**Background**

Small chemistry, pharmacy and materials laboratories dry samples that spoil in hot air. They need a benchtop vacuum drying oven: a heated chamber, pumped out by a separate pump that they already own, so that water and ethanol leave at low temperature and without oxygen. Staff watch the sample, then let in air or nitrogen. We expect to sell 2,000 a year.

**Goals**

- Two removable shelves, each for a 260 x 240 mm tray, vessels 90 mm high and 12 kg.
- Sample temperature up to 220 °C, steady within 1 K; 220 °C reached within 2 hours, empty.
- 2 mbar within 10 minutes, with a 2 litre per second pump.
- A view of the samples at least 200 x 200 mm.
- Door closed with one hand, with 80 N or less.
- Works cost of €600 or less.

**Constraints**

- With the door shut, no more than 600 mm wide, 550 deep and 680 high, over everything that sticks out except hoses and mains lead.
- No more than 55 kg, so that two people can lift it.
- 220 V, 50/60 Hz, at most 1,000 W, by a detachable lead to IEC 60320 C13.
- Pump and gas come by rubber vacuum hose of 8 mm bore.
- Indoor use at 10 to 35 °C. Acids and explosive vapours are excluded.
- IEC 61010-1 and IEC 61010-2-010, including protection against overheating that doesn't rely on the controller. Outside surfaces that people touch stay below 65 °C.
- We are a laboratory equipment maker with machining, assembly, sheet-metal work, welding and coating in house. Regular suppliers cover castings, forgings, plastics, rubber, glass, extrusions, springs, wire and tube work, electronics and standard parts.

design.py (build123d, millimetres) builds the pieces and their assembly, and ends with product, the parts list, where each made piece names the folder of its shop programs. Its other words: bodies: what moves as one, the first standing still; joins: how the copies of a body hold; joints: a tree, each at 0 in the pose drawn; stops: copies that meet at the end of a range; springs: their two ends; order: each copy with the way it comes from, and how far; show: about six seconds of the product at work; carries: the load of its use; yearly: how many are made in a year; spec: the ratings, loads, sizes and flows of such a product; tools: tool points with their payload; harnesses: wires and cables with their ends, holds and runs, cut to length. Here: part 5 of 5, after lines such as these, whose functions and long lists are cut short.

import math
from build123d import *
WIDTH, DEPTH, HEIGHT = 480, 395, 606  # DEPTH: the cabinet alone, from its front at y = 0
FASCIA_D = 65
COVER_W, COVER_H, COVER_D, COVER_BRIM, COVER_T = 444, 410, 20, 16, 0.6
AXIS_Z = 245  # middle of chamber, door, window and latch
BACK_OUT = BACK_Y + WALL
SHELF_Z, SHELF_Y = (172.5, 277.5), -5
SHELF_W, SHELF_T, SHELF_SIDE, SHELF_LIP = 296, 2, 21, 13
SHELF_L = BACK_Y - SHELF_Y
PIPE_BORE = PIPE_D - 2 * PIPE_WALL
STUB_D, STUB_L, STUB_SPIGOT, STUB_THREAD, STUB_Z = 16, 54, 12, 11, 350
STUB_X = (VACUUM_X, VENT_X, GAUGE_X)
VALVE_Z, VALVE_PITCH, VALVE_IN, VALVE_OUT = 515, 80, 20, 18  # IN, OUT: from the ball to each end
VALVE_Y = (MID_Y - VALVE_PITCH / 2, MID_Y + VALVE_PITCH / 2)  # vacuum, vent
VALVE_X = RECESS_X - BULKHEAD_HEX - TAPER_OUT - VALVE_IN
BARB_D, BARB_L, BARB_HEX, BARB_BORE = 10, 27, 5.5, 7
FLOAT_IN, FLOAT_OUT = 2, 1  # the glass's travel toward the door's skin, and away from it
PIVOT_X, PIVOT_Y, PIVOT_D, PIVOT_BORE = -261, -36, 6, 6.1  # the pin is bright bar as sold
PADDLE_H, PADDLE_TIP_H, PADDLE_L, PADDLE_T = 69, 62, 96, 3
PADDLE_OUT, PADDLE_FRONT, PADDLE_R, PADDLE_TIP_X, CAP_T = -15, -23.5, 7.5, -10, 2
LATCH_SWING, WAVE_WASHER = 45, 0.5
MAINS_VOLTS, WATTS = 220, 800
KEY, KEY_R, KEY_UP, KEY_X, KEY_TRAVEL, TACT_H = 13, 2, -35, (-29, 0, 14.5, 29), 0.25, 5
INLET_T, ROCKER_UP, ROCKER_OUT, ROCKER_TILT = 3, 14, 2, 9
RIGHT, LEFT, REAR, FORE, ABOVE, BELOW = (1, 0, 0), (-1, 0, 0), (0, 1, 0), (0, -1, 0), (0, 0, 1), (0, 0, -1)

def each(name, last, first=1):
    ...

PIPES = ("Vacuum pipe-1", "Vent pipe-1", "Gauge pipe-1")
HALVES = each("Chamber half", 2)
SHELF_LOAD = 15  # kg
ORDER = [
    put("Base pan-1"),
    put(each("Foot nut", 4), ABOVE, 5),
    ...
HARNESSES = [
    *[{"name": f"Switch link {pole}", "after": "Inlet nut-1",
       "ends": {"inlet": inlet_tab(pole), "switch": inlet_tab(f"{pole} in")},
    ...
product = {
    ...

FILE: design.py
    # Supplies
    #   220 V AC, 3.6 A: wall socket, C14 inlet with a 6.3 A fuse in its live pole, Switch links, two-pole switch, Mains, power board.
    #   5 V DC, 0.3 A of 1 A: converter on the power board, behind a 0.5 A fuse; for both relays' inputs and, by Control, the control board.
    # Loads and inputs
    #   Heaters, 4 x 200 W in parallel: safety relay on the power board, solid-state relay and thermal cut-out lie in series in the live; by Heaters.
    #   Solid-state relay's input, 12 mA: pulsed by the control board through a transistor on the power board; by Relay input.
    #   Thermal cut-out: worked by its bulb on the heated right wall, without the processor.
    #   Temperature probe and wall sensor, three-wire Pt100: a converter each on the control board; by Probe and Wall sensor, on ways of their own, apart from the mains.
    #   Displays, lamps, keys and buzzer: on the control board.
    #   Earth: Earth lead to the deck; from a second stud there, with Heaters, to head, shell and chamber.
    #     Base, rear cover, fascia and lid are bonded by their screws, whose serrated washers cut through the powder coat.
    #     The door holds nothing electric, and lies outside the earthed casing.
    "harnesses": HARNESSES,
    "order": ORDER,
    "show": [
        {"move": {"latch": LATCH_SWING}, "seconds": 0.4},
        {"move": {"door": 120, "glass float": FLOAT_OUT}, "seconds": 1.1},
        {"move": {"lower shelf": 120, "upper shelf": 70}, "seconds": 0.7},
        {"move": {"lower shelf": 0, "upper shelf": 0}, "seconds": 0.6},
        {"move": {"door": 0, "glass float": 0}, "seconds": 1},
        {"move": {"latch": 0}, "seconds": 0.4},
        {"move": {"vent valve": 90, "mains switch": 2 * ROCKER_TILT}, "seconds": 0.5},
        {"move": {"gauge": 268}, "seconds": 1},
        {"move": {"vacuum valve": 90, "set key": KEY_TRAVEL}, "seconds": 0.5},
        {"move": {"set key": 0}, "light": True, "seconds": 0.4},
    ],
    "tools": [{"on": f"Shelf-{i}", "at": [0, SHELF_Y + SHELF_L / 2, z + SHELF_T], "payload_kg": SHELF_LOAD} for i, z in enumerate(SHELF_Z, 1)],
    "carries": [{"on": [copy], "newtons": 10 * SHELF_LOAD} for copy in each("Shelf", 2)],
    "spec": {
        "size": [None, DEPTH + FASCIA_D + COVER_D, HEIGHT],
        "grams": 42000,
        "volts": MAINS_VOLTS, "watts": WATTS, "range_c": [30, 250], "bake_c": 250, "mbar": 1.33,
        "mates": [["Valve body-1", "Rp1/4"], ["Valve body-2", "Rp1/4"], ["Sensor boss-1", "G1/4"]],
        "vacuum": [*HALVES, "Chamber back-1", "Chamber flange-1", "Door glass-1"],
        "wetted": [*HALVES, "Chamber back-1", "Chamber flange-1", "Door glass-1", "Door gasket-1", *each("Shelf", 2), *each("Shelf support", 4), *each("Pipe stub", 3), *PIPES],
        "meets": ["air", "N2", "water vapour", "ethanol"],
        "hot": {copy: 500 for copy in each("Heater", 4)},
        "flows": [{"of": "air", "bar": 1, "in": [VALVE_X - VALVE_OUT - BARB_L, y, VALVE_Z], "out": [x, BACK_OUT, STUB_Z], "open": {valve: 0}, "shut": {valve: 90}, "bore": PIPE_BORE}
                  for valve, x, y in zip(("vacuum valve", "vent valve"), STUB_X, VALVE_Y)],
        "loads": [{"on": "Latch paddle-1", "newtons": 70, "way": list(RIGHT), "at": [PIVOT_X + PADDLE_TIP_X, PIVOT_Y + PADDLE_L - 10, AXIS_Z]}],
    },
}
